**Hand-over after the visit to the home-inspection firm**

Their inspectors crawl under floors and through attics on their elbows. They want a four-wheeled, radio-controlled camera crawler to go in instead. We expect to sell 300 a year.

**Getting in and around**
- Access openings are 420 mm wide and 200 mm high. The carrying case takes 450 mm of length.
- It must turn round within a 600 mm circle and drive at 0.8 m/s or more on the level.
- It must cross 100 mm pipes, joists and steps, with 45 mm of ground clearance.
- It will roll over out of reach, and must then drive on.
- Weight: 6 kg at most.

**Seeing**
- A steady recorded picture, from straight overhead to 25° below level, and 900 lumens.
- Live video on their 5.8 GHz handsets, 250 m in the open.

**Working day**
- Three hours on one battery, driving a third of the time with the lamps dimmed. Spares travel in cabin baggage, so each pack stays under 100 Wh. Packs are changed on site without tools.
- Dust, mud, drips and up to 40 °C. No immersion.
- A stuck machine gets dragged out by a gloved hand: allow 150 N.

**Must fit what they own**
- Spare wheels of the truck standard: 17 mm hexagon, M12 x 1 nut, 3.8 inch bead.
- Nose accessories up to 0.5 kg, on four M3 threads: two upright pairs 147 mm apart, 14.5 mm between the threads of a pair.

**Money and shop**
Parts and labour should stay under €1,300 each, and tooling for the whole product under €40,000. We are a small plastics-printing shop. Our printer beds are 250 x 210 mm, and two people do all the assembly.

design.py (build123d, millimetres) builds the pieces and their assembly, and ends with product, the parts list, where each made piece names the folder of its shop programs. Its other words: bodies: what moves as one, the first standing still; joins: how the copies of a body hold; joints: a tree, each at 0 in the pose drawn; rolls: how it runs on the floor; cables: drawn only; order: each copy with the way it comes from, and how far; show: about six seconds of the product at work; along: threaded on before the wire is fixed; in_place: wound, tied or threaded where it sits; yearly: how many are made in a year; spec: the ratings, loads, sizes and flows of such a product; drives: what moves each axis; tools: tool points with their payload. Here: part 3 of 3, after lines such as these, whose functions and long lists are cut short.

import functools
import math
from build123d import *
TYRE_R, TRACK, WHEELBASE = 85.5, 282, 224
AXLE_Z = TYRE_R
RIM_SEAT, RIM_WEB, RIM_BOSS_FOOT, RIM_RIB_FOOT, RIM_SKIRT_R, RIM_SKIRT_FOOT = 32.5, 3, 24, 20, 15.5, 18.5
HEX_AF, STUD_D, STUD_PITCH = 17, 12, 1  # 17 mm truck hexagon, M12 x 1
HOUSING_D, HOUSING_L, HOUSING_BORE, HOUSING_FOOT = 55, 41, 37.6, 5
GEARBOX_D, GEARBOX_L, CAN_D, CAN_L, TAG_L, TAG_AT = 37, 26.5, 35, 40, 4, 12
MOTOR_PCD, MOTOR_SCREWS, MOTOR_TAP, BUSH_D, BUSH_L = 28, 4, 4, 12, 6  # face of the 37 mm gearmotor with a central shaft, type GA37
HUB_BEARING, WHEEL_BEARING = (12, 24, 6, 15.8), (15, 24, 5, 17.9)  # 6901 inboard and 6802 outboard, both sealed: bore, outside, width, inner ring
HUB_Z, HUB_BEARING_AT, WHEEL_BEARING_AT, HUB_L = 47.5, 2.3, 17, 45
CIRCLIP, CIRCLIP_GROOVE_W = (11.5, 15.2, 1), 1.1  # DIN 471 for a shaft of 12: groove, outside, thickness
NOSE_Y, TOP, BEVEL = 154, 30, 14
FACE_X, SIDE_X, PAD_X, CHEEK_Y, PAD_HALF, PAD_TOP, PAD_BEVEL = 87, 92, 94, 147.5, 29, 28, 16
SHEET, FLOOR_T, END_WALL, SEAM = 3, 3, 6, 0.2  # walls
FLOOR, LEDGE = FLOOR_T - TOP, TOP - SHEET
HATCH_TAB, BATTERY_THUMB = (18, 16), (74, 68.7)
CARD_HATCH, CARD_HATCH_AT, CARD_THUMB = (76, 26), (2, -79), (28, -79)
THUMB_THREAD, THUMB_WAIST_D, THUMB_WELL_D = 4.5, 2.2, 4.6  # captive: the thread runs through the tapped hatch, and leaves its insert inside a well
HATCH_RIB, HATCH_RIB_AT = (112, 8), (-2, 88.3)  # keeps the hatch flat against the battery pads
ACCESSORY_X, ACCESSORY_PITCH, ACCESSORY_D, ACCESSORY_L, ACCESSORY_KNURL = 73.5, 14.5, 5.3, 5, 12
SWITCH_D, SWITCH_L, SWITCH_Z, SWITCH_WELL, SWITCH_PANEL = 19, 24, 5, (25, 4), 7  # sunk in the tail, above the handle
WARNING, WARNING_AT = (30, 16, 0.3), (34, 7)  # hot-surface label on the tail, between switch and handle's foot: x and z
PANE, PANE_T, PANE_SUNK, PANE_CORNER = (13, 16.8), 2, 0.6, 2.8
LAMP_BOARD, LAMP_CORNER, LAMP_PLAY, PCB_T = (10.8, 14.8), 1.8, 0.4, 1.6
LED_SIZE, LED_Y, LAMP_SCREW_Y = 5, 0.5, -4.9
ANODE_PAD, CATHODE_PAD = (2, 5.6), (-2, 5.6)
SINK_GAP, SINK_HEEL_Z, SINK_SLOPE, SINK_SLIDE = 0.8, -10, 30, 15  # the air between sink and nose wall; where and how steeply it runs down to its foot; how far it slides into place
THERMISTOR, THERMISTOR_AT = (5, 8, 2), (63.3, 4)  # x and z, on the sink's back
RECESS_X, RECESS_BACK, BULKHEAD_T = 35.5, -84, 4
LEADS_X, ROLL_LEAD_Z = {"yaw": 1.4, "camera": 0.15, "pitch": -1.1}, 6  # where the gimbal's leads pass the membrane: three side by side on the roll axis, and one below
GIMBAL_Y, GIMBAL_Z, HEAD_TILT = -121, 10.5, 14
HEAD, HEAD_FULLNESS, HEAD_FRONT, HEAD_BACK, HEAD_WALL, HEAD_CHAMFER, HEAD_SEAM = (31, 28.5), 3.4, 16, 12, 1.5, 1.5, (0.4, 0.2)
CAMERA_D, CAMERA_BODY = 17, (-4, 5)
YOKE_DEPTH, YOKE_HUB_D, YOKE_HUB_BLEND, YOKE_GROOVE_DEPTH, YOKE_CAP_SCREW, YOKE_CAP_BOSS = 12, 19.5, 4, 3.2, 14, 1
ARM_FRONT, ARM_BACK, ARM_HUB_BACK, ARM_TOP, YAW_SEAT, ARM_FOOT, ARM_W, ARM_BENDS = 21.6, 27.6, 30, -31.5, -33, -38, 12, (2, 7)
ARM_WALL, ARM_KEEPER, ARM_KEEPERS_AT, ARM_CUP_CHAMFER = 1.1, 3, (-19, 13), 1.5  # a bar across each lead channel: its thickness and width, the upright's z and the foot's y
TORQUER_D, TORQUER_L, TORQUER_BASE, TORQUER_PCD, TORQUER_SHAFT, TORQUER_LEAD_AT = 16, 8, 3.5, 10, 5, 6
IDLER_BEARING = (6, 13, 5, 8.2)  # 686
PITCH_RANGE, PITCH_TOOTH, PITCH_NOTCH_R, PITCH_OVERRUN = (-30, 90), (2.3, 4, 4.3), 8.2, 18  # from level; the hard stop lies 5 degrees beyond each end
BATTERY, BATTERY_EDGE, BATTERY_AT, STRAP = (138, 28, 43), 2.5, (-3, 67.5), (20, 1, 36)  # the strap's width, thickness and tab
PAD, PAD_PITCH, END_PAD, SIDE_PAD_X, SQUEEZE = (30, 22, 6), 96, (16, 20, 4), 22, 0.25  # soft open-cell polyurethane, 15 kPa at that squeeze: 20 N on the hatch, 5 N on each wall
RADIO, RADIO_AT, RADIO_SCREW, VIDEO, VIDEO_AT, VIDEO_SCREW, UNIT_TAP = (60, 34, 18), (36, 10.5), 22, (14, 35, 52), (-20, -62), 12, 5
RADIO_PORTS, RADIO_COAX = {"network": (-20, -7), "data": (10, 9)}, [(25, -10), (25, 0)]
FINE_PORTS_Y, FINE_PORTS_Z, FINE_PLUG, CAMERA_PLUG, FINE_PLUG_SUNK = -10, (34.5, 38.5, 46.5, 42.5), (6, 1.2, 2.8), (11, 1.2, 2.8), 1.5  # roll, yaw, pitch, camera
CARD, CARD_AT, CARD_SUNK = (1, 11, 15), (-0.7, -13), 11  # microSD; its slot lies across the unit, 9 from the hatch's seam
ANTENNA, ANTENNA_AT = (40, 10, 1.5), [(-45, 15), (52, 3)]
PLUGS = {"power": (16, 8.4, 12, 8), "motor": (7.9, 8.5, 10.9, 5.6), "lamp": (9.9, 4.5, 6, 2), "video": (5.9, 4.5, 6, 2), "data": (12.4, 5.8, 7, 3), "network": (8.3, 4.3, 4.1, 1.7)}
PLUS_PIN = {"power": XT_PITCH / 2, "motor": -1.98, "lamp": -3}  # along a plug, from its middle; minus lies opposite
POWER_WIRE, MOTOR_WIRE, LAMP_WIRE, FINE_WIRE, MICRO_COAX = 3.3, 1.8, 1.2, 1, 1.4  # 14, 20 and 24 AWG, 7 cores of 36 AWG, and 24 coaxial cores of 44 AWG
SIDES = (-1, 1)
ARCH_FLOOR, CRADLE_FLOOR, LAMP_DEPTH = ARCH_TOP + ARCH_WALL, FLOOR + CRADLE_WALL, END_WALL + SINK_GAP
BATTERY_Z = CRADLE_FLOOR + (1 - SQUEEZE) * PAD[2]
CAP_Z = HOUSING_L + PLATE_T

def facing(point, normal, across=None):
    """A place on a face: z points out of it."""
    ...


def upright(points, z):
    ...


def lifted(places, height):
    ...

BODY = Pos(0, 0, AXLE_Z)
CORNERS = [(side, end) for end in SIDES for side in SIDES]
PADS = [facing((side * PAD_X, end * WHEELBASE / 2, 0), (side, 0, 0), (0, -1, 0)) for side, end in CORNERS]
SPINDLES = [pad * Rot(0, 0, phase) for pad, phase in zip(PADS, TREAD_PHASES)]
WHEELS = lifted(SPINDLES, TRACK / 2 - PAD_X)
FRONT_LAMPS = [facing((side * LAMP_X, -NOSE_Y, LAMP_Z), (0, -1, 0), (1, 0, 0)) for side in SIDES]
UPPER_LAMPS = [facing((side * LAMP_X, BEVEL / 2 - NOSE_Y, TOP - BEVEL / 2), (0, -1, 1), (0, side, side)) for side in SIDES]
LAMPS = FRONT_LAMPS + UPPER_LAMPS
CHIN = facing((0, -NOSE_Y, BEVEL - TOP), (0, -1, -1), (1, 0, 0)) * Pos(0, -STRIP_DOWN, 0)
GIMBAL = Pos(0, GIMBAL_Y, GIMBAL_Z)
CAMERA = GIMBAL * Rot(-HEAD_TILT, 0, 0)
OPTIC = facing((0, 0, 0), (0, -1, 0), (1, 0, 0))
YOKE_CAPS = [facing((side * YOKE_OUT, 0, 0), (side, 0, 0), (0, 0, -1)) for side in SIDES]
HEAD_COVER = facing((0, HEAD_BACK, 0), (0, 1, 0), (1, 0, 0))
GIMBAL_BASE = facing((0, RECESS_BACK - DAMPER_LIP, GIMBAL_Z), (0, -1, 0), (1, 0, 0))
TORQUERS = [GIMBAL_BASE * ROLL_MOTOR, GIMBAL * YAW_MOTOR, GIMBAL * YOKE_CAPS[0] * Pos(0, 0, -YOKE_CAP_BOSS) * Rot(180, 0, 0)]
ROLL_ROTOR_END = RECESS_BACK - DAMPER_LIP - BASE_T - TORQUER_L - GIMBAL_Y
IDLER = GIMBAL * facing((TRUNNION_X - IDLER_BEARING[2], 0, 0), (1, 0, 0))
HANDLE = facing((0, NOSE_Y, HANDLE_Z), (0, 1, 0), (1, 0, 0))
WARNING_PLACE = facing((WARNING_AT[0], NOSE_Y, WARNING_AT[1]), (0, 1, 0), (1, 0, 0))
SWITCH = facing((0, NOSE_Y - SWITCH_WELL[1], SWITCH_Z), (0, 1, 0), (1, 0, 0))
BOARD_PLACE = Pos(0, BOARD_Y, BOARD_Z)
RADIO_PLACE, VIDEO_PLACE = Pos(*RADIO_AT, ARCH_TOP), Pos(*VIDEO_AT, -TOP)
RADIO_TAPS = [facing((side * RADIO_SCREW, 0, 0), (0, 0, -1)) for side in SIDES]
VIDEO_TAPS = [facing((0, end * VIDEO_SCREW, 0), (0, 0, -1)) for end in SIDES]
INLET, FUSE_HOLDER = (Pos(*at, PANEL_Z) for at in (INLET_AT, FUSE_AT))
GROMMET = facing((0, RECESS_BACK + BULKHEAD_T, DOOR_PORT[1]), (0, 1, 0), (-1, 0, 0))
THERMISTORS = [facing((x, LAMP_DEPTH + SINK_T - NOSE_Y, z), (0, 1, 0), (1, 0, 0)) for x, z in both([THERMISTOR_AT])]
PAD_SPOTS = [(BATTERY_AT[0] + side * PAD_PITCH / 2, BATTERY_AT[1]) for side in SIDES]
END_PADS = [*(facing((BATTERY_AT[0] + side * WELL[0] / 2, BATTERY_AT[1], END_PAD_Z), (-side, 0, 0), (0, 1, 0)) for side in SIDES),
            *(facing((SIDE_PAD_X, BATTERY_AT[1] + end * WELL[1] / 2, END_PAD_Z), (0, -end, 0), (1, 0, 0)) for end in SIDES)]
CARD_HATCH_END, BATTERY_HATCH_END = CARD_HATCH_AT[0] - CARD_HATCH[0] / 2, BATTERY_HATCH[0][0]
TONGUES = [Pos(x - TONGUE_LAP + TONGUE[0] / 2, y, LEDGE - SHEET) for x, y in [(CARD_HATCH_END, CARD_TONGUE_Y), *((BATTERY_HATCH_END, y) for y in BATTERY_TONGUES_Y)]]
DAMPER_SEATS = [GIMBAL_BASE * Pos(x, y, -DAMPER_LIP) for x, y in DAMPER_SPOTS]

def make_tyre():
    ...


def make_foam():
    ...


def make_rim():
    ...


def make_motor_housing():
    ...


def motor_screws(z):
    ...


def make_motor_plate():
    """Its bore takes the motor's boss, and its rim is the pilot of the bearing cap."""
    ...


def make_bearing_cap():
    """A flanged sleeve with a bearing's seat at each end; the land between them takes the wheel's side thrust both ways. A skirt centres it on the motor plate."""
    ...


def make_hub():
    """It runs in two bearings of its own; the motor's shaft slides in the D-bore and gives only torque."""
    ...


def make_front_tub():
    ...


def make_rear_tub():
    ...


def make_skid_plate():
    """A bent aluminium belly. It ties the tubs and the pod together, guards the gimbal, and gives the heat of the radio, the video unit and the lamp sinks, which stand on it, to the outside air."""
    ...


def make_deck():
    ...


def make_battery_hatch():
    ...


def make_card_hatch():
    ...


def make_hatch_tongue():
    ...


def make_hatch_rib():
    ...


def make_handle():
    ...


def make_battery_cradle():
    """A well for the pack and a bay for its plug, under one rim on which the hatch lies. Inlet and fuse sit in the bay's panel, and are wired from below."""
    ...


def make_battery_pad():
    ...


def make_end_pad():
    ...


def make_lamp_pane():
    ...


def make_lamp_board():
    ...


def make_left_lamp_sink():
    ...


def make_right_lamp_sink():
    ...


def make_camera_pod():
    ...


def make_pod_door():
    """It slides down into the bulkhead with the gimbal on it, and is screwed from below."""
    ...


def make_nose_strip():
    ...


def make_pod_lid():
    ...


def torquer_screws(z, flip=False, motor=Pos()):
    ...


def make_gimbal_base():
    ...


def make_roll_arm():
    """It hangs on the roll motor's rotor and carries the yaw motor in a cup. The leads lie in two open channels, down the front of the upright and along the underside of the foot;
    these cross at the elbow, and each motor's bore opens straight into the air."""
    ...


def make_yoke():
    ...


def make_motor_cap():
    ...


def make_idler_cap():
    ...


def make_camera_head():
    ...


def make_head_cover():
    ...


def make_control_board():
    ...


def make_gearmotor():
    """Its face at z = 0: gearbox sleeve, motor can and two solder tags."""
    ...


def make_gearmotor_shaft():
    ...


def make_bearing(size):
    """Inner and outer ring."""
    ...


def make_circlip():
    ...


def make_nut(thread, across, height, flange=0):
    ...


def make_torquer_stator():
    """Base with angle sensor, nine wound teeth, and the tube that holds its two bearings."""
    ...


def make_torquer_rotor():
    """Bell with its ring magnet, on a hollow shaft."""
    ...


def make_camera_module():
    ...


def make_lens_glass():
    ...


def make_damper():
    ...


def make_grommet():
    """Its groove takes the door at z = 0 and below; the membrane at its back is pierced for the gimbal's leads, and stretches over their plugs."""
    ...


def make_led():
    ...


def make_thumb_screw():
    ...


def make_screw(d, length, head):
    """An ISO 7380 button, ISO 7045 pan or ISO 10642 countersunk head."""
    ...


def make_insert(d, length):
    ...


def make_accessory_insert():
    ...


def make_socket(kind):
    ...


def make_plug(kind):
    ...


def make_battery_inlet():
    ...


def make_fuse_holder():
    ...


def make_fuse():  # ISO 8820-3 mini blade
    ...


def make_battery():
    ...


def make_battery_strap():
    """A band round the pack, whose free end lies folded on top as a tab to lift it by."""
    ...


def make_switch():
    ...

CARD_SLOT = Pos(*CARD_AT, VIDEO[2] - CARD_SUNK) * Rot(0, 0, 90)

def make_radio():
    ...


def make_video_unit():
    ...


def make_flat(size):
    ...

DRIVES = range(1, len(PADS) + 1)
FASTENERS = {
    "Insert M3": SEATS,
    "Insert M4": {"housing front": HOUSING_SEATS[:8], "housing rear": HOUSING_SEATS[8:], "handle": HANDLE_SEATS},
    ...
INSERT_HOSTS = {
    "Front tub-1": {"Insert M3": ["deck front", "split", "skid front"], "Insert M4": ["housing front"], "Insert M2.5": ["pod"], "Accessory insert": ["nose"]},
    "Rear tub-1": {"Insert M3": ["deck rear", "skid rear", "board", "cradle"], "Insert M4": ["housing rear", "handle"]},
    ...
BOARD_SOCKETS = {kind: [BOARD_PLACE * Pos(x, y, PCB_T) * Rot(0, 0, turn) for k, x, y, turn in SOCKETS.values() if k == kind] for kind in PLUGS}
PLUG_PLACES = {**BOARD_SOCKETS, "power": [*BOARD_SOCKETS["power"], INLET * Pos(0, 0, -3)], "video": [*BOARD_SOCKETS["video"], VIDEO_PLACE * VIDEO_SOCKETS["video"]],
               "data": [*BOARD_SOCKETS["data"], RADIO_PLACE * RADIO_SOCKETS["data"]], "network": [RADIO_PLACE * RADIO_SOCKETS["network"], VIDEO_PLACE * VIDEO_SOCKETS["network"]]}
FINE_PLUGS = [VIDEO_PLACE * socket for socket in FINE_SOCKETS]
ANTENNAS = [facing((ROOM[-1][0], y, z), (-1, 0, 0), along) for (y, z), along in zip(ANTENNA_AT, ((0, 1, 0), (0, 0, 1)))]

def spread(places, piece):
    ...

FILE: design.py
def fitted(kind, piece):
    return spread([place for places in FASTENERS[kind].values() for place in places], piece)


if __name__ == "__main__":
    hub_inner, hub_outer = make_bearing(HUB_BEARING)
    wheel_inner, wheel_outer = make_bearing(WHEEL_BEARING)
    idler_inner, idler_outer = make_bearing(IDLER_BEARING)
    assembly = Compound(children=[
        BODY * make_front_tub(),  # Front tub-1
        BODY * make_rear_tub(),  # Rear tub-1
        BODY * make_skid_plate(),  # Skid plate-1
        BODY * Pos(0, 0, LEDGE) * make_deck(),  # Deck-1
        BODY * Pos(0, 0, LEDGE) * make_battery_hatch(),  # Battery hatch-1
        BODY * Pos(0, 0, LEDGE) * make_card_hatch(),  # Card hatch-1
        *spread(TONGUES, make_hatch_tongue()),  # Hatch tongue
        BODY * facing((HATCH_RIB_AT[0], HATCH_RIB_AT[1] - SHEET / 2, LEDGE), (0, 1, 0), (1, 0, 0)) * make_hatch_rib(),  # Hatch rib-1
        *spread(upright([CARD_THUMB, BATTERY_THUMB], TOP), make_thumb_screw()),  # Thumb screw
        BODY * HANDLE * make_handle(),  # Handle-1
        BODY * WARNING_PLACE * make_flat(WARNING),  # Warning label-1
        BODY * make_camera_pod(),  # Camera pod-1
        BODY * Pos(0, 0, LEDGE) * make_pod_lid(),  # Pod lid-1
        BODY * make_pod_door(),  # Pod door-1
        BODY * GROMMET * make_grommet(),  # Grommet-1

        BODY * CHIN * make_nose_strip(),  # Nose strip-1
        BODY * make_right_lamp_sink(),  # Right lamp sink-1
        BODY * make_left_lamp_sink(),  # Left lamp sink-1
        *spread(THERMISTORS, make_flat(THERMISTOR)),  # Thermistor
        *spread(lifted(LAMPS, -LAMP_DEPTH), make_lamp_board()),  # Lamp board
        *spread([lamp * Pos(0, LED_Y, PCB_T - LAMP_DEPTH) for lamp in LAMPS], make_led()),  # LED
        *spread(lifted(LAMPS, -PANE_SUNK - PANE_T), make_lamp_pane()),  # Lamp pane
        *spread(PADS, make_motor_housing()),  # Motor housing
        *spread(lifted(PADS, HOUSING_L), make_gearmotor()),  # Gearmotor
        *spread(lifted(SPINDLES, HOUSING_L), make_gearmotor_shaft()),  # Gearmotor shaft
        *spread(lifted(PADS, HOUSING_L), make_motor_plate()),  # Motor plate
        *spread(lifted(PADS, CAP_Z), make_bearing_cap()),  # Bearing cap
        *spread(lifted(PADS, HUB_Z + HUB_BEARING_AT), hub_outer),  # Hub bearing outer
        *spread(lifted(PADS, HUB_Z + HUB_BEARING_AT), hub_inner),  # Hub bearing inner
        *spread(lifted(PADS, HUB_Z + WHEEL_BEARING_AT), wheel_outer),  # Wheel bearing outer
        *spread(lifted(PADS, HUB_Z + WHEEL_BEARING_AT), wheel_inner),  # Wheel bearing inner
        *spread(lifted(SPINDLES, HUB_Z + HUB_BEARING_AT - CIRCLIP[2]), make_circlip()),  # Circlip
        *spread(lifted(SPINDLES, HUB_Z), make_hub()),  # Hub
        *spread(WHEELS, make_rim()),  # Rim
        *spread(WHEELS, make_foam()),  # Foam insert
        *spread(WHEELS, make_tyre()),  # Tyre
        *spread(lifted(WHEELS, RIM_SEAT + RIM_WEB), make_nut(STUD_D, HEX_AF, 7, 22)),  # Wheel nut
        BODY * GIMBAL_BASE * make_gimbal_base(),  # Gimbal base-1
        *spread(DAMPER_SEATS, make_damper()),  # Damper
        *spread(TORQUERS, make_torquer_stator()),  # Gimbal stator
        *spread(TORQUERS, make_torquer_rotor()),  # Gimbal rotor
        BODY * GIMBAL * make_roll_arm(),  # Roll arm-1
        BODY * GIMBAL * make_yoke(),  # Yoke-1
        BODY * GIMBAL * YOKE_CAPS[0] * make_motor_cap(),  # Motor cap-1
        BODY * GIMBAL * YOKE_CAPS[1] * make_idler_cap(),  # Idler cap-1
        BODY * IDLER * idler_inner,  # Idler bearing inner-1
        BODY * IDLER * idler_outer,  # Idler bearing outer-1
        BODY * CAMERA * make_camera_head(),  # Camera head-1
        BODY * CAMERA * HEAD_COVER * make_head_cover(),  # Head cover-1
        BODY * CAMERA * OPTIC * make_camera_module(),  # Camera module-1
        BODY * CAMERA * OPTIC * make_lens_glass(),  # Lens glass-1
        BODY * VIDEO_PLACE * make_video_unit(),  # Video unit-1
        BODY * PLUG_PLACES["video"][1] * make_socket("video"),  # Video supply socket-1
        BODY * PLUG_PLACES["network"][1] * make_socket("network"),  # Video data socket-1
        *spread(FINE_PLUGS[:3], make_flat(FINE_PLUG)),  # Gimbal plug
        BODY * FINE_PLUGS[3] * make_flat(CAMERA_PLUG),  # Camera plug-1
        BODY * VIDEO_PLACE * CARD_SLOT * make_flat(CARD),  # Memory card-1
        BODY * RADIO_PLACE * make_radio(),  # Radio-1
        BODY * PLUG_PLACES["data"][1] * make_socket("data"),  # Radio socket-1
        BODY * PLUG_PLACES["network"][0] * make_socket("network"),  # Radio network socket-1
        *spread(ANTENNAS, make_flat(ANTENNA)),  # Antenna
        BODY * BOARD_PLACE * make_control_board(),  # Control board-1
        *spread(BOARD_SOCKETS["power"], make_socket("power")),  # Power socket
        *spread(BOARD_SOCKETS["motor"], make_socket("motor")),  # Motor socket
        *spread(BOARD_SOCKETS["lamp"], make_socket("lamp")),  # Lamp socket
        *spread(BOARD_SOCKETS["video"], make_socket("video")),  # Video socket
        *spread(BOARD_SOCKETS["data"], make_socket("data")),  # Data socket
        *spread(PLUG_PLACES["power"], make_plug("power")),  # Power plug
        *spread(PLUG_PLACES["motor"], make_plug("motor")),  # Motor plug
        *spread(PLUG_PLACES["lamp"], make_plug("lamp")),  # Lamp plug
        *spread(PLUG_PLACES["video"], make_plug("video")),  # Video plug
        *spread(PLUG_PLACES["data"], make_plug("data")),  # Data plug
        *spread(PLUG_PLACES["network"], make_plug("network")),  # Network plug
        BODY * make_battery_cradle(),  # Battery cradle-1
        *spread(upright(PAD_SPOTS, CRADLE_FLOOR) + upright(PAD_SPOTS, LEDGE - PAD[2]), make_battery_pad()),  # Battery pad
        *spread(END_PADS, make_end_pad()),  # End pad
        BODY * Pos(*BATTERY_AT, BATTERY_Z) * make_battery(),  # Battery-1
        BODY * Pos(*BATTERY_AT, BATTERY_Z) * make_battery_strap(),  # Battery strap-1
        BODY * INLET * make_battery_inlet(),  # Battery inlet-1
        BODY * FUSE_HOLDER * make_fuse_holder(),  # Fuse holder-1
        BODY * FUSE_HOLDER * Pos(0, 0, 10) * make_fuse(),  # Fuse-1
        BODY * SWITCH * make_switch(),  # Main switch-1
        BODY * SWITCH * Pos(0, 0, -SWITCH_PANEL - 3) * make_nut(SWITCH_D, 22, 3),  # Switch nut-1
        *fitted("Insert M3", make_insert(3, 4)),  # Insert M3
        *fitted("Insert M4", make_insert(4, 8)),  # Insert M4
        *fitted("Insert M2.5", make_insert(2.5, 4)),  # Insert M2.5
        *fitted("Insert M2", make_insert(2, 3)),  # Insert M2
        *fitted("Accessory insert", make_accessory_insert()),  # Accessory insert
        *fitted("Countersunk screw M3x8", make_screw(3, 8, "sunk")),  # Countersunk screw M3x8
        *fitted("Countersunk screw M3x6", make_screw(3, 6, "sunk")),  # Countersunk screw M3x6
        *fitted("Countersunk screw M2x8", make_screw(2, 8, "sunk")),  # Countersunk screw M2x8
        *fitted("Countersunk screw M2x5", make_screw(2, 5, "sunk")),  # Countersunk screw M2x5
        *fitted("Button screw M3x6", make_screw(3, 6, "button")),  # Button screw M3x6
        *fitted("Button screw M3x8", make_screw(3, 8, "button")),  # Button screw M3x8
        *fitted("Button screw M3x10", make_screw(3, 10, "button")),  # Button screw M3x10
        *fitted("Button screw M2.5x12", make_screw(2.5, 12, "button")),  # Button screw M2.5x12
        *fitted("Button screw M4x12", make_screw(4, 12, "button")),  # Button screw M4x12
        *fitted("Nut M3", make_nut(3, 5.5, 2.4)),  # Nut M3
        *fitted("Pan screw M2x5", make_screw(2, 5, "pan")),  # Pan screw M2x5
        *fitted("Pan screw M2x8", make_screw(2, 8, "pan")),  # Pan screw M2x8
    ])


# ---- Helpers of the product's description
def point(place, x=0, y=0, z=0):
    """A point of a place, in the body's frame."""
    return tuple((place * Pos(x, y, z)).position)


def world(at):
    return [round(v, 3) for v in Vector(at) + Vector(0, 0, AXLE_Z)]


def axis(place):
    return [round(v, 5) for v in place.z_axis.direction]


def copies(kind, *uses):
    """Name and place of the fasteners of those uses."""
    every = [(use, place) for use, places in FASTENERS[kind].items() for place in places]
    return {f"{kind}-{k}": place for k, (use, place) in enumerate(every, 1) if use in uses}


def put(names, way=None, travel=None):
    return {"put": [names] if isinstance(names, str) else list(names), **({"from": list(way), "travel": travel} if way else {})}


def drive_in(kind, *uses, travel=14):
    """One step for each direction from which those fasteners go in."""
    ways = {}
    for name, place in copies(kind, *uses).items():
        ways.setdefault(tuple(axis(place)), []).append(name)
    return [put(names, way, travel) for way, names in ways.items()]


def with_inserts(host):
    return [put(host), *(step for kind, uses in INSERT_HOSTS[host].items() for step in drive_in(kind, *uses, travel=9))]


def group(name, *steps):
    return {"group": name, "steps": list(steps)}


def numbered(name, count):
    return [f"{name}-{k}" for k in range(1, count + 1)]


def thread(d, pitch, start, end, male=False):
    return {"male": male, "d": d, "pitch": pitch, "from": list(start), "to": list(end)}


def tapped(d, pitch, places, depth):
    return [thread(d, pitch, point(at), point(at, z=-depth)) for at in places]


def drive_steps(k):
    """The hub's bearings are pressed on at the bench, each by its inner ring; the cap's skirt then centres them on the motor plate."""
    out, inboard = axis(PADS[k - 1]), axis(PADS[k - 1] * Rot(180, 0, 0))
    return [group(f"motor {k}", put([f"Gearmotor-{k}", f"Gearmotor shaft-{k}"]), put(f"Motor plate-{k}", out, 25), *drive_in("Countersunk screw M3x6", f"motor {k}")),
            put(f"@motor {k}", out, 80),
            group(f"cap {k}", put(f"Hub-{k}"), put([f"Wheel bearing outer-{k}", f"Wheel bearing inner-{k}"], inboard, 25), put(f"Bearing cap-{k}", inboard, 30),
                  put([f"Hub bearing outer-{k}", f"Hub bearing inner-{k}"], inboard, 15), put(f"Circlip-{k}", inboard, 10)),
            put(f"@cap {k}", out, 25), *drive_in("Button screw M3x10", f"cap {k}")]


def wheel_steps(k):
    out = axis(PADS[k - 1])
    return [group(f"wheel {k}", put(f"Tyre-{k}"), put(f"Foam insert-{k}", out, 90), put(f"Rim-{k}", out, 95)), put(f"@wheel {k}", out, 85), put(f"Wheel nut-{k}", out, 25)]


def hatch_step(name, end):
    """A hatch goes in tongue first, and is then laid down."""
    return {"put": [name], "turn": {"at": world((end, 0, TOP)), "axis": [0, -1, 0], "angle": HATCH_SWING}, "path": [[6, 0, 6 * math.tan(math.radians(HATCH_SWING))], [0, 0, 20]]}


def cable(d, colour, *corners):
    """A lead along straight runs, bent round each corner at a little over three diameters. A corner is a point of the frame, or (body, point)."""
    stops = [(c[0], Vector(c[1])) if isinstance(c[0], str) else ("frame", Vector(c)) for c in corners]
    ways = [(b - a).normalized() for (_, a), (_, b) in zip(stops, stops[1:])]
    through = [(*stops[0], ways[0])]
    for (body, at), before, after in zip(stops[1:], ways, ways[1:]):
        reach = max(3.15 * d * math.tan(math.radians(before.get_angle(after)) / 2), d)
        through += [(body, at - before * reach, before), (body, at + after * reach, after)]
    through.append((*stops[-1], ways[-1]))
    kept = [now for last, now in zip([None, *through], through) if not last or (now[1] - last[1]).dot(now[2]) > 0.3]
    return {"d": d, "finish": f"{colour} rubber", "through": [[body, world(at), [round(v, 4) for v in way]] for body, at, way in kept]}


def plug_top(kind, k, pole=0):
    """Where a lead leaves a plug: over its plus pin (1), its minus pin (-1) or its middle."""
    return point(PLUG_PLACES[kind][k], pole and pole * PLUS_PIN[kind], 0, sum(PLUGS[kind][2:]))


def over(at, z):
    return (at[0], at[1], z)


def side_channel(side, start, z, end_y=-66):
    """From a plug on the control board, between the cradle and the rear motor, and forward along the side wall."""
    clear_of_motor = [(side * 60, CHANNEL_Y, z)] if start[1] > WHEELBASE / 2 - TAG_AT else []
    clear_of_trough = [(side * 60, start[1], z)] if z > TOP / 2 else []
    return [start, over(start, z), *clear_of_motor, *clear_of_trough, (side * CHANNEL_X, CHANNEL_Y, z), (side * CHANNEL_X, end_y, z)]


def motor_leads(k):
    (side, end), leads = CORNERS[k], []
    for pole, colour in ((1, "red"), (-1, "black")):
        z = 6.5 - 1.5 * side * pole
        start, tag = plug_top("motor", k, pole), (side * (PAD_X + HOUSING_L - GEARBOX_L - CAN_L - TAG_L / 2), end * WHEELBASE / 2 - side * pole * TAG_AT, 1.75)
        way = [start, over(start, z + 6)] if end > 0 else [*side_channel(side, start, z), (side * 60, -84, z + 6)]
        leads.append(cable(MOTOR_WIRE, colour, *way, over(tag, z + 6), tag))
    return leads


def lamp_leads(k):
    """Two LEDs in series: plus to the forward lamp's anode, its cathode to the upper lamp's anode, and that lamp's cathode back to the plug. A twin lead reaches the sink's thermistor."""
    side = SIDES[k]
    front_anode, front_cathode, upper_anode, upper_cathode = (point(lamps[k], *pad, -LAMP_DEPTH) for lamps in (FRONT_LAMPS, UPPER_LAMPS) for pad in (ANODE_PAD, CATHODE_PAD))
    behind = lambda pad, y: (pad[0], y, pad[2])
    under_anode, under_cathode = ((x, y + 2, z - 2) for x, y, z in (upper_anode, upper_cathode))
    forward = lambda pole, x: [*side_channel(side, plug_top("lamp", k, pole), 2.5 * side * pole - 3.5), (side * x, -88, 2.5 * side * pole - 3.5)]
    sensor = point(THERMISTORS[k], z=THERMISTOR[2])
    return [cable(LAMP_WIRE, "yellow", *forward(0, 61), (side * 61, -128, sensor[2]), behind(sensor, -137), sensor),
            cable(LAMP_WIRE, "red", *forward(1, 57), behind(front_anode, -122), front_anode),
            cable(LAMP_WIRE, "white", front_cathode, behind(front_cathode, -130), over(behind(front_cathode, -130), under_anode[2]), behind(under_anode, under_anode[1] + 5), under_anode, upper_anode),
            cable(LAMP_WIRE, "black", *forward(-1, 53), behind(under_cathode, -118), under_cathode, upper_cathode)]


def supply_leads():
    """Every XT60 has plus on the same side of its key. The pack's leads leave its front face and reach their plug from behind, clear of finger and thumb."""
    low, pack_end, pack_face = ARCH_FLOOR + 3, BATTERY_AT[0] - BATTERY[0] / 2, BATTERY_AT[1] - BATTERY[1] / 2
    inlet_plus, inlet_minus, fuse_in, fuse_out = (point(unit, pole * PLUS_PIN["power"], 0, -3) for unit in (INLET, FUSE_HOLDER) for pole in (1, -1))
    switch_in, switch_out = (point(SWITCH, 4 * pole, 0, -SWITCH_L) for pole in SIDES)
    board_plus, board_minus, pack_plus, pack_minus = (plug_top("power", k, pole) for k in (0, 1) for pole in (1, -1))
    from_pack = lambda x, plug: [(pack_end + x, pack_face, 12), over(plug, 31), plug]
    return [cable(POWER_WIRE, "red", *from_pack(10, pack_plus)),
            cable(POWER_WIRE, "black", *from_pack(5, pack_minus)),
            cable(POWER_WIRE, "red", inlet_plus, over(inlet_plus, low), over(fuse_in, low), fuse_in),
            cable(POWER_WIRE, "red", fuse_out, over(fuse_out, low), (-59, 37, low), (TROUGH_X, 36, -10.5), (TROUGH_X, 72, 17), (TROUGH_X, 95, 17), (-12, 95, 17), (switch_in[0], 108, SWITCH_Z), switch_in),
            cable(POWER_WIRE, "red", switch_out, (switch_out[0], 112, SWITCH_Z), (9, board_plus[1] + 3, 22), over(board_plus, 22), board_plus),
            cable(POWER_WIRE, "black", inlet_minus, over(inlet_minus, low), (TROUGH_X, 28, low), (TROUGH_X, 52, low), (TROUGH_X, 78, 12.5), (TROUGH_X, 96, 12.5), over(board_minus, 12.5), board_minus)]


def signal_leads():
    (control, radio), (supply, video_supply), (network, video) = ([plug_top(kind, k) for k in (0, 1)] for kind in ("data", "video", "network"))
    coax = [point(RADIO_PLACE, x, y, RADIO[2] + 5) for x, y in RADIO_COAX]
    feeds = [point(ANTENNAS[0], 0, 0, ANTENNA[2]), point(ANTENNAS[1], 8.5, 0, ANTENNA[2])]
    return [cable(3, "grey", *side_channel(1, control, 17, radio[1]), over(radio, 17), radio),
            cable(2.4, "red", *side_channel(1, supply, 21, 42), (52, 8, 21), (18, 0, 10), (18, -25, 10), (12, *video_supply[1:]), video_supply),
            cable(2.5, "blue", video, (11, *video[1:]), (11, -14, 16), over(network, 16), network),
            cable(LAMP_WIRE, "grey", coax[0], over(coax[0], feeds[0][2]), (62, *feeds[0][1:]), feeds[0]),
            cable(LAMP_WIRE, "grey", coax[1], over(coax[1], feeds[1][2]), (74, 40, feeds[1][2]), (76, *feeds[1][1:]), feeds[1])]


def gimbal_leads():
    """Round leads of fine wire, and of micro-coax for the camera. Each lies along the axes that it crosses and takes their turn as twist, over a free length of 12 or more;
    the camera's has a spare loop in the head."""
    arm, yoke, head = (lambda *at, body=body, place=place: (body, point(place, *at)) for body, place in (("arm", GIMBAL), ("yoke", GIMBAL), ("head", CAMERA)))
    roll, yaw, pitch, camera = (point(plug, z=FINE_PLUG[2]) for plug in FINE_PLUGS)
    channel_y, channel_z, groove = (ARM_FRONT + ARM_WALL + ROLL_ROTOR_END) / 2, ARM_FOOT + ARM_WALL + 1.2, (YOKE_DEPTH - YOKE_GROOVE_DEPTH) / 2
    to_port = lambda plug, x, y, z: [plug, (plug[0] + 2, *plug[1:]), (x, plug[1] + y, z)]
    down_arm = lambda plug, x, y: [*to_port(plug, x, y, GIMBAL_Z), (x, RECESS_BACK + 1, GIMBAL_Z), arm(x, channel_y, 0), arm(x, channel_y, channel_z)]
    yaw_x, camera_x, pitch_x = (LEADS_X[lead] for lead in ("yaw", "camera", "pitch"))
    up_yoke = lambda side, x: [arm(x, -0.6, channel_z), yoke(x, -0.6, -23.5), yoke(side * 4.5, groove, -23.5), yoke(side * 18.6, groove, -23.7), yoke(side * 23.2, groove, -18.2)]
    return [cable(FINE_WIRE, "black", *to_port(roll, 0, 0, ROLL_LEAD_Z), (0, RECESS_BACK + 2, ROLL_LEAD_Z), point(TORQUERS[0], -TORQUER_LEAD_AT)),
            cable(FINE_WIRE, "black", *down_arm(yaw, yaw_x, 2.5), arm(yaw_x, TORQUER_LEAD_AT, channel_z - 0.5), arm(yaw_x, TORQUER_LEAD_AT, YAW_SEAT)),
            cable(FINE_WIRE, "black", *down_arm(pitch, pitch_x, -1), *up_yoke(-1, pitch_x), yoke(-23.2, groove, -6.7)),
            cable(MICRO_COAX, "black", *down_arm(camera, camera_x, 1), *up_yoke(1, camera_x), yoke(23.2, groove, -6.3), yoke(23.2, 0, 0), head(10.5, 0, 0), head(10.5, 9.5, 0), head(-4, 9.5, 0), head(-4, -CAMERA_BODY[0], 0))]


def made(folder, material, finish, **more):
    return {"folder": folder, "material": material, "finish": finish, **more}


def bought(name, finish, material, grams, **more):
    return {"bought": name, "finish": finish, "material": material, "grams": grams, **more}


CHANNEL_X, CHANNEL_Y, TROUGH_X, HATCH_SWING = 84, 90.5, -81, 14
STALL_TORQUE, LIMITED_TORQUE = 2.6, 2
ABOVE, BELOW, AHEAD, ASTERN = (0, 0, 1), (0, 0, -1), (0, -1, 0), (0, 1, 0)
NAPE = axis(CAMERA * HEAD_COVER)
WHEEL_NAMES = ["front right wheel", "front left wheel", "rear right wheel", "rear left wheel"]
SHELL, PLATE, DARK, GUNMETAL = "#3b3c3f plastic", "#45474b plastic", "#1b1b1d plastic", "#46474b paint"
GEARMOTOR = "DC gear motor 37 mm with central shaft, 12 V brushed, steel spur stages 80:1, 125 rpm, 5 A and 2.9 N m stalled, 6 mm D-shaft, self-resetting 85 C thermal cut-out in the end cap"
TORQUER = "brushless gimbal motor 16 x 8, 12 V 0.4 A, hollow shaft with a bore of 4, two ball bearings, magnetic angle sensor"
CAMERA_UNIT = "camera module 8 MP 1/1.7 inch, 81 degree lens, with inertial sensor"
VIDEO_UNIT = "video recorder and three-axis gimbal driver, 11 to 25 V 5 W, cooled through its base, push-push microSD slot, Ethernet"
RADIO_UNIT = "5.8 GHz video and control radio, 9 to 25 V 5 W, cooled through its base, Ethernet and serial"
PLUG_HOSTS = {"Power": ["Power socket-1", "Battery inlet-1"], "Motor": numbered("Motor socket", 4), "Lamp": numbered("Lamp socket", 2), "Video": ["Video socket-1", "Video supply socket-1"],
              "Data": ["Data socket-1", "Radio socket-1"], "Network": ["Radio network socket-1", "Video data socket-1"], "Gimbal": ["Video unit-1"] * 3, "Camera": ["Video unit-1"]}
SOCKET_COPIES = ["Power socket-1", *numbered("Motor socket", 4), *numbered("Lamp socket", 2), "Video socket-1", "Data socket-1"]

product = {
    "name": "Four-wheeled crawl-space inspection crawler",
    "yearly": 300,
    "pieces": {
        "Front tub": made("front_tub", "ASA", SHELL),
        "Rear tub": made("rear_tub", "ASA", SHELL),
        "Camera pod": made("camera_pod", "ASA", SHELL),
        "Pod door": made("pod_door", "ASA", SHELL),
        "Nose strip": made("nose_strip", "ASA", SHELL),
        "Skid plate": made("skid_plate", "aluminium 5052-H32", "black anodised aluminium"),
        "Handle": made("handle", "ASA", SHELL),
        "Battery cradle": made("battery_cradle", "ASA", SHELL),
        "Motor housing": made("motor_housing", "ASA", "#2a2a2d plastic"),
        "Deck": made("deck", "ASA", PLATE),
        "Pod lid": made("pod_lid", "ASA", PLATE),
        "Battery hatch": made("battery_hatch", "ASA", PLATE),
        "Card hatch": made("card_hatch", "ASA", PLATE),
        "Hatch tongue": made("hatch_tongue", "ASA", PLATE),
        "Hatch rib": made("hatch_rib", "ASA", PLATE),
        "Battery pad": made("battery_pad", "foam", "dark grey foam"),
        "End pad": made("end_pad", "foam", "dark grey foam"),
        "Lamp pane": made("lamp_pane", "acrylic", "clear"),
        "Lamp board": made("lamp_board", "FR4", "white plastic"),
        "Left lamp sink": made("left_lamp_sink", "aluminium 1050-H14", "black anodised aluminium"),
        "Right lamp sink": made("right_lamp_sink", "aluminium 1050-H14", "black anodised aluminium"),
        "Control board": made("control_board", "FR4", "green plastic"),
        "Motor plate": made("motor_plate", "aluminium 6061-T6", "aluminium"),
        "Bearing cap": made("bearing_cap", "aluminium 6061-T6", "aluminium"),
        "Hub": made("hub", "aluminium 7075-T6", "aluminium"),
        "Rim": made("rim", "PA6-GF30", DARK),
        "Tyre": made("tyre", "rubber NR", "#302e2d rubber"),
        "Foam insert": made("foam_insert", "foam", "light grey foam"),
        "Gimbal base": made("gimbal_base", "PA12", DARK),
        "Roll arm": made("roll_arm", "PA12", DARK),
        "Yoke": made("yoke", "PA12", GUNMETAL),
        "Motor cap": made("motor_cap", "PA12", GUNMETAL),
        "Idler cap": made("idler_cap", "PA12", GUNMETAL),
        "Camera head": made("camera_head", "PA12", GUNMETAL),
        "Head cover": made("head_cover", "PA12", GUNMETAL),
        "Gearmotor": bought(GEARMOTOR, "zinc steel", "steel", 213, threads=tapped(3, 0.5, motor_screws(0), MOTOR_TAP)),
        "Gearmotor shaft": bought(GEARMOTOR, "steel", "steel", 6.5),
        **{f"{name} bearing {ring_name}": {"bought": f"BEARING {number}"} for name, number in (("Hub", 6901), ("Wheel", 6802), ("Idler", 686)) for ring_name in ("outer", "inner")},
        "Circlip": bought("external circlip DIN 471 12 x 1", "blackened steel", "spring steel", 0.5, flexible=True),
        "Wheel nut": bought("serrated flange wheel nut M12 x 1, 17 across flats", "aluminium", "aluminium", 3, threads=[thread(STUD_D, STUD_PITCH, (0, 0, 0), (0, 0, 7))]),
        "Gimbal stator": bought(TORQUER, "copper", "steel", 4.5, threads=tapped(2, 0.4, torquer_screws(0, True), TORQUER_BASE)),
        "Gimbal rotor": bought(TORQUER, "blackened steel", "steel", 3),
        "Camera module": bought(CAMERA_UNIT, "#232326 paint", "aluminium", 9),
        "Lens glass": bought(CAMERA_UNIT, "#0e1512 plastic", "glass", 0.4),
        "Damper": bought("rubber damping grommet 6 x 4 with a brass eyelet for M2", "black rubber", "silicone", 0.2),
        "Grommet": bought("membrane grommet for a hole of 10 in a wall of 2", "black rubber", "rubber EPDM", 0.4),
        "Warning label": bought("self-adhesive hot-surface warning label 30 x 16, acrylic film", "yellow plastic", "acrylic", 0.2),
        "Thermistor": bought("NTC surface thermistor 10k, 8 x 5 x 2, insulated, with a twin lead", "black plastic", "PA6", 0.2),
        "Video unit": bought(VIDEO_UNIT, "dark grey paint", "aluminium", 41, threads=tapped(3, 0.5, VIDEO_TAPS, UNIT_TAP)),
        "Video supply socket": bought(VIDEO_UNIT, "white plastic", "PA6", 0.2),
        "Video data socket": bought(VIDEO_UNIT, "white plastic", "PA6", 0.2),
        "Gimbal plug": bought("keyed fine-wire plug, 7-way, 0.4 pitch, 0.5 A", "black plastic", "PA6", 0.03),
        "Camera plug": bought("keyed micro-coax plug, 24-way, 0.3 pitch", "stainless steel", "stainless steel 304", 0.1),
        "Memory card": bought("microSD card 128 GB", "red plastic", "ABS", 0.3),
        "Radio": bought(RADIO_UNIT, "black paint", "aluminium", 74, threads=tapped(3, 0.5, RADIO_TAPS, UNIT_TAP)),
        "Radio socket": bought(RADIO_UNIT, "white plastic", "PA6", 0.5),
        "Radio network socket": bought(RADIO_UNIT, "white plastic", "PA6", 0.2),
        "Antenna": bought("self-adhesive flat dipole antenna 5.8 GHz", "black plastic", "FR4", 2),
        "LED": bought("white LED 5050, 3 V 1.5 W, 260 lm", "#f5c518 plastic", "ceramic", 0.1),
        "Battery": bought("lithium polymer pack 3S 11.1 V 5200 mAh, side leads, with protection and thermistor", "blue plastic", "ABS", 375),
        "Battery strap": bought("hook-and-loop battery strap 20 x 200", "black plastic", "PA6", 3, flexible=True),
        "Battery inlet": bought("XT60 panel socket, 30 A", "yellow plastic", "PA6", 6),
        "Fuse holder": bought("panel holder for a mini blade fuse, 30 A", "black plastic", "PA6", 6),
        "Fuse": bought("mini blade fuse 20 A", "yellow plastic", "PA6", 0.6),
        "Main switch": bought("latching push switch 19 mm, 24 V 20 A", "stainless steel", "stainless steel 304", 20, threads=[thread(SWITCH_D, 1, (0, 0, 0), (0, 0, -12), True)]),
        "Switch nut": bought("panel nut M19 x 1", "stainless steel", "stainless steel 304", 3, threads=[thread(SWITCH_D, 1, (0, 0, 0), (0, 0, 3))]),
        "Power socket": bought("XT60 board socket, 30 A", "yellow plastic", "PA6", 3.5),
        "Power plug": bought("XT60 lead plug, 30 A", "yellow plastic", "PA6", 3.5),
        "Motor socket": bought("JST VH 2-way header, 10 A", "white plastic", "PA6", 0.7),
        "Motor plug": bought("JST VH 2-way plug, 10 A", "white plastic", "PA6", 0.7),
        "Lamp socket": bought("JST PH 4-way header, 2 A", "white plastic", "PA6", 0.3),
        "Lamp plug": bought("JST PH 4-way plug, 2 A", "white plastic", "PA6", 0.3),
        "Video socket": bought("JST PH 2-way header, 2 A", "white plastic", "PA6", 0.2),
        "Video plug": bought("JST PH 2-way plug, 2 A", "white plastic", "PA6", 0.2),
        "Network plug": bought("JST GH 4-way plug, 1 A", "white plastic", "PA6", 0.1),
        "Data socket": bought("JST XH 4-way header, 3 A", "white plastic", "PA6", 0.5),
        "Data plug": bought("JST XH 4-way plug, 3 A", "white plastic", "PA6", 0.5),
        "Thumb screw": bought("captive slotted knurled thumb screw M3 x 12, head 14", "stainless steel", "stainless steel 303", 6.5,
                              threads=[thread(3, 0.5, (0, 0, -SHEET - THUMB_THREAD), (0, 0, -SHEET - 2 * THUMB_THREAD), True)]),
        "Accessory insert": bought("brass heat-set insert M3 x 5, 5.3 across", "brass", "brass C360", 0.6, threads=[thread(3, 0.5, (0, 0, 0), (0, 0, -ACCESSORY_L))]),
        "Nut M3": {"bought": "ISO4032 M3", "finish": "stainless steel"},
        **{f"Insert M{d}": {"bought": f"INSERT M{d}x{length}"} for d, length in ((2, 3), (2.5, 4), (3, 4), (4, 8))},
        **{kind: {"bought": f"{standard} {kind.split()[-1]}", "finish": "stainless steel"} for kind in FASTENERS
           for head, standard in (("Countersunk", "ISO10642"), ("Button", "ISO7380"), ("Pan", "ISO7045")) if kind.startswith(head)},
    },
    "bodies": {
        "frame": [],
        **{name: [f"{piece}-{k}" for piece in ("Tyre", "Foam insert", "Rim", "Hub", "Wheel nut", "Gearmotor shaft", "Wheel bearing inner", "Hub bearing inner", "Circlip")] for k, name in zip(DRIVES, WHEEL_NAMES)},
        "arm": ["Roll arm-1", "Gimbal rotor-1", "Gimbal stator-2", *copies("Countersunk screw M2x8", "yaw")],
        "yoke": ["Yoke-1", "Gimbal rotor-2", "Motor cap-1", "Idler cap-1", "Gimbal stator-3", "Idler bearing inner-1", *copies("Insert M2", "yoke"), *copies("Countersunk screw M2x5", "pitch", "yoke")],
        "head": ["Camera head-1", "Gimbal rotor-3", "Idler bearing outer-1", "Head cover-1", "Camera module-1", "Lens glass-1", *copies("Insert M2", "head"), *copies("Countersunk screw M2x5", "head")],
    },
    "joins": [
        *([name, host, "press"] for host, kinds in INSERT_HOSTS.items() for kind, uses in kinds.items() for name in copies(kind, *uses)),
        *([f"{a}-{k}", f"{b}-{k}", how] for k in DRIVES for a, b, how in (("Tyre", "Rim", "glue"), ("Wheel bearing outer", "Bearing cap", "glue"), ("Hub bearing outer", "Bearing cap", "glue"),
                                                                          ("Wheel bearing inner", "Hub", "press"), ("Hub bearing inner", "Hub", "press"), ("LED", "Lamp board", "solder"))),
        *([pane, "Front tub-1", "glue"] for pane in numbered("Lamp pane", 4)),
        *([socket, "Control board-1", "solder"] for socket in SOCKET_COPIES),
        *([f"{kind} plug-{k}", host, "press"] for kind, hosts in PLUG_HOSTS.items() for k, host in enumerate(hosts, 1)),
        ["Fuse-1", "Fuse holder-1", "press"], ["Memory card-1", "Video unit-1", "press"],
        ["Battery strap-1", "Battery-1", "tie"],
        *([a, b, "glue"] for a, b in (("Hatch tongue-1", "Card hatch-1"), ("Hatch tongue-2", "Battery hatch-1"), ("Hatch tongue-3", "Battery hatch-1"), ("Hatch rib-1", "Battery hatch-1"),
                                      ("Battery pad-1", "Battery cradle-1"), ("Battery pad-2", "Battery cradle-1"), ("Battery pad-3", "Battery hatch-1"), ("Battery pad-4", "Battery hatch-1"),
                                      *((pad, "Battery cradle-1") for pad in numbered("End pad", 4)), ("Antenna-1", "Front tub-1"), ("Antenna-2", "Rear tub-1"), ("Warning label-1", "Rear tub-1"),
                                      ("Thermistor-1", "Right lamp sink-1"), ("Thermistor-2", "Left lamp sink-1"),
                                      ("Gimbal rotor-1", "Roll arm-1"), ("Gimbal rotor-2", "Yoke-1"), ("Gimbal rotor-3", "Camera head-1"),
                                      ("Camera module-1", "Camera head-1"), ("Lens glass-1", "Camera module-1"), ("Idler bearing outer-1", "Camera head-1"), ("Idler bearing inner-1", "Idler cap-1"))),
    ],

    "joints": [
        *({"name": name, "type": "hinge", "on": "frame", "moves": name, "at": world(point(wheel)), "axis": [1, 0, 0]} for name, wheel in zip(WHEEL_NAMES, WHEELS)),
        # The ranges of roll and yaw are what the recess leaves
        {"name": "camera roll", "type": "hinge", "on": "frame", "moves": "arm", "at": world(point(TORQUERS[0], z=TORQUER_BASE)), "axis": [0, -1, 0], "range": [-30, 30]},
        {"name": "yaw", "type": "hinge", "on": "arm", "moves": "yoke", "at": world(point(TORQUERS[1], z=TORQUER_BASE)), "axis": [0, 0, 1], "range": [-20, 20]},
        {"name": "pitch", "type": "hinge", "on": "yoke", "moves": "head", "at": world(point(GIMBAL)), "axis": [-1, 0, 0], "range": [end - HEAD_TILT for end in PITCH_RANGE]},
    ],
    "drives": [
        # At 11.1 V a motor would stall at 4.6 A and 2.6 N m; its bridge holds it to 3.7 A. 113 rpm is 1.0 m/s on level ground; at the rated torque a wheel makes about 70.
        *({"joint": name, "by": [f"Gearmotor-{k}", f"Gearmotor shaft-{k}"], "rated": 1, "peak": LIMITED_TORQUE, "speed": 113 * 6, "brake": False} for k, name in zip(DRIVES, WHEEL_NAMES)),
        *({"joint": name, "by": [f"Gimbal stator-{k}", f"Gimbal rotor-{k}"], "rated": 0.006, "peak": 0.015, "speed": 60, "brake": False} for k, name in enumerate(("camera roll", "yaw", "pitch"), 1)),
    ],
    "tools": [{"on": "Camera module-1", "at": world(point(CAMERA * OPTIC, z=HEAD_FRONT - 1)), "payload_kg": 0}],
    "rolls": {"along": [0, -1, 0], "wheels": [[name, f"Tyre-{k}"] for k, name in zip(DRIVES, WHEEL_NAMES)]},
    # Rails. Pack 11.1 V (9.9 to 12.6), 18.3 A with every motor at its limit: XT60 inlet, 20 A fuse, main switch (the hard stop: it cuts every drive), 14 AWG, J1.
    #   Wheel motors 4 x 3.7 A: MOSFET bridges Q1 to Q16 with drivers U1 to U8. Each returns through a shunt (R31 to R34), whose comparator in the controller chops it at that current
    #     in a stall or a reversal, and which is read as the motor's current; J2 to J5, 20 AWG pairs; a bridge brakes by shorting its winding. No encoders. Each motor has a thermal cut-out in its end cap.
    #   Lamps 6.8 V, 2 x 0.5 A: converter U11, constant-current sinks Q17 to Q20, which the controller pulses to dim; J6 and J7, 24 AWG, two LEDs in series on each side.
    #     The same plugs bring each sink's thermistor to an analogue input of the controller.
    #   Video 13.2 V, 1.5 A (5 W, and 3 x 0.4 A for the gimbal at its peak; 2.2 A from a low pack): 4 A fuse F2, step-up converter U13, J8.
    #   Radio 13.2 V, 0.4 A, on a branch of its own: 2 A fuse F1, step-up converter U12, J9, whose lead also carries the 3.3 V serial link.
    #   3.3 V, 30 mA: regulator U10 for the controller U9, with a divider that reads the pack.
    #   Its firmware must cut a motor back to 1.8 A after two seconds above that, stop the wheels when the link is lost and dim the lamps so that no sink passes 75 C; it is no part of this design
    #   The video unit drives the three gimbal motors and reads their angle sensors, the camera and its inertial sensor, by four plugged leads; Ethernet to the radio; coax to two antennas.
    #   Radio, video unit and lamp sinks stand on the skid plate in thermal paste: 13.6 W at about 2 K/W. On full light a sink's tip is 40 K over the outside air.
    "cables": [*supply_leads(), *(lead for k in range(4) for lead in motor_leads(k)), *lamp_leads(0), *lamp_leads(1), *signal_leads(), *gimbal_leads()],
    "order": [
        *with_inserts("Front tub-1"),
        group("rear tub", *with_inserts("Rear tub-1")), put("@rear tub", ASTERN, 20), *drive_in("Button screw M3x8", "split"),
        put("Skid plate-1", BELOW, 15), *drive_in("Button screw M3x6", "skid"), *drive_in("Countersunk screw M3x6", "skid"),
        *(step for k, hand in enumerate(("Right", "Left"), 1) for step in (group(f"sink {k}", put(f"{hand} lamp sink-1"), put(f"Thermistor-{k}", ASTERN, 5)),
                                                                           {"put": [f"@sink {k}"], "path": [[0, SINK_SLIDE - 3, 0], [0, 3, 3.3], [0, 8, 8], [0, 0, 55]]})),
        *drive_in("Countersunk screw M3x8", "sink"), *drive_in("Nut M3", "sink"),
        *(step for k, lamp in enumerate(LAMPS, 1) for step in (group(f"lamp {k}", put(f"Lamp board-{k}"), put(f"LED-{k}", axis(lamp), 5)), put(f"@lamp {k}", axis(lamp), 15))),
        *drive_in("Pan screw M2x5", "lamp"), *(put(f"Lamp pane-{k}", axis(lamp), 10) for k, lamp in enumerate(LAMPS, 1)),
        put("Main switch-1", ASTERN, 35), {"put": ["Switch nut-1"], "path": [[0, -26, 0], [0, 0, 50]]},
        put("Warning label-1", ASTERN, 15), put("Handle-1", ASTERN, 15), *drive_in("Button screw M4x12", "handle", travel=45),
        group("control board", put("Control board-1"), put(SOCKET_COPIES, ABOVE, 10)), {"put": ["@control board"], "path": [[0, 0, 3], [0, -25, 0], [0, 0, 55]]}, *drive_in("Button screw M3x6", "board"),
        *(step for k in DRIVES for step in (group(f"housing {k}", *with_inserts(f"Motor housing-{k}")), put(f"@housing {k}", axis(PADS[k - 1]), 10))),
        *drive_in("Button screw M4x12", "housing", travel=55),
        *(step for k in DRIVES for step in drive_steps(k)),
        group("cradle", *with_inserts("Battery cradle-1"), put(["Battery inlet-1", "Fuse holder-1"], ABOVE, 45), *drive_in("Button screw M3x6", "inlet"), put("Fuse-1", ABOVE, 35), put([*numbered("Battery pad", 2), *numbered("End pad", 4)], ABOVE, 55)),
        put("@cradle", ABOVE, 60), *drive_in("Button screw M3x8", "cradle", travel=60),
        put(["Radio-1", "Radio socket-1", "Radio network socket-1"], ABOVE, 60), *drive_in("Countersunk screw M3x6", "radio"),
        {"put": numbered("Antenna", 2), "path": [[-12, 0, 0], [0, 0, 55]]},
        put(["Power plug-1", *numbered("Motor plug", 4), *numbered("Lamp plug", 2), "Video plug-1", *numbered("Data plug", 2), "Network plug-1"], ABOVE, 50),
        group("pod", *with_inserts("Camera pod-1"), put("Nose strip-1", axis(CHIN), 8), *drive_in("Countersunk screw M3x8", "strip")),
        put("@pod", ABOVE, 65), *drive_in("Button screw M2.5x12", "pod", travel=20), *drive_in("Button screw M3x6", "pod"), *drive_in("Countersunk screw M3x6", "pod"),
        put(["Video unit-1", "Video supply socket-1", "Video data socket-1"], ABOVE, 65), *drive_in("Button screw M3x6", "video"),
        # The gimbal is built from the lens outward, and its leads, with their plugs on, are threaded or laid into each link as it goes on
        group("head", *with_inserts("Camera head-1"), put(["Idler bearing outer-1", "Idler bearing inner-1"], (1, 0, 0), 8), put(["Camera module-1", "Lens glass-1"], NAPE, 32),
              put("Head cover-1", NAPE, 8), *drive_in("Countersunk screw M2x5", "head")),
        group("pitch motor", put("Motor cap-1"), put(["Gimbal stator-3", "Gimbal rotor-3"], (1, 0, 0), 10), *drive_in("Countersunk screw M2x5", "pitch")),
        group("yoke", *with_inserts("Yoke-1"), put("@head", ABOVE, 30), put("@pitch motor", (-1, 0, 0), 14), put("Idler cap-1", (1, 0, 0), 14), *drive_in("Countersunk screw M2x5", "yoke")),
        group("arm", put("Roll arm-1"), put(["Gimbal stator-2", "Gimbal rotor-2"], ABOVE, 10), *drive_in("Countersunk screw M2x8", "yaw"), put("@yoke", ABOVE, 45)),
        group("gimbal base", put("Gimbal base-1"), put(numbered("Damper", 4), AHEAD, 8), put(["Gimbal stator-1", "Gimbal rotor-1"], AHEAD, 10), *drive_in("Countersunk screw M2x5", "roll")),
        group("gimbal", *with_inserts("Pod door-1"), put("Grommet-1", ASTERN, 8), put("@gimbal base", AHEAD, 10), *drive_in("Pan screw M2x8", "damper"), put("@arm", AHEAD, 15)),
        put("@gimbal", ABOVE, 65), *drive_in("Button screw M3x10", "door"),
        {"put": ["Video plug-2", "Network plug-2", *numbered("Gimbal plug", 3), "Camera plug-1"], "path": [[7, 0, 0], [0, 0, 35]]},
        put("Deck-1", ABOVE, 10), put("Pod lid-1", ABOVE, 10), *drive_in("Countersunk screw M3x8", "deck", "lid"),
        *(step for k in DRIVES for step in wheel_steps(k)),
        put("Memory card-1", ABOVE, 30), group("battery", put("Battery-1"), {"put": ["Battery strap-1"], "in_place": "wound"}), put("@battery", ABOVE, 55), put("Power plug-2", ABOVE, 40),
        group("card hatch", put("Card hatch-1"), put("Hatch tongue-1", BELOW, 5)), hatch_step("@card hatch", CARD_HATCH_END),
        group("battery hatch", put("Battery hatch-1"), put(["Hatch tongue-2", "Hatch tongue-3", "Hatch rib-1", "Battery pad-3", "Battery pad-4"], BELOW, 5)), hatch_step("@battery hatch", BATTERY_HATCH_END),
        put(numbered("Thumb screw", 2), ABOVE, 14),
    ],
    "show": [
        {"light": True, "seconds": 0.5},
        {"move": {"roll": 400, "pitch": -44}, "seconds": 2},
        {"move": {"yaw": 20, "pitch": 76}, "seconds": 1.5},
        {"move": {"yaw": -20, "pitch": 0}, "seconds": 1},
        {"move": {"yaw": 0, "camera roll": 30}, "seconds": 0.7},
        {"move": {"roll": 0, "camera roll": 0}, "seconds": 1.3},
    ],
    "spec": {"size": [375, 394, 171], "grams": 4670, "volts": 11.1, "watts": 19, "run_hours": 3,
             "loads": [{"on": "Handle-1", "newtons": 150, "way": list(ASTERN)}, *({"joint": name, "newton_metres": STALL_TORQUE} for name in WHEEL_NAMES)]},
}
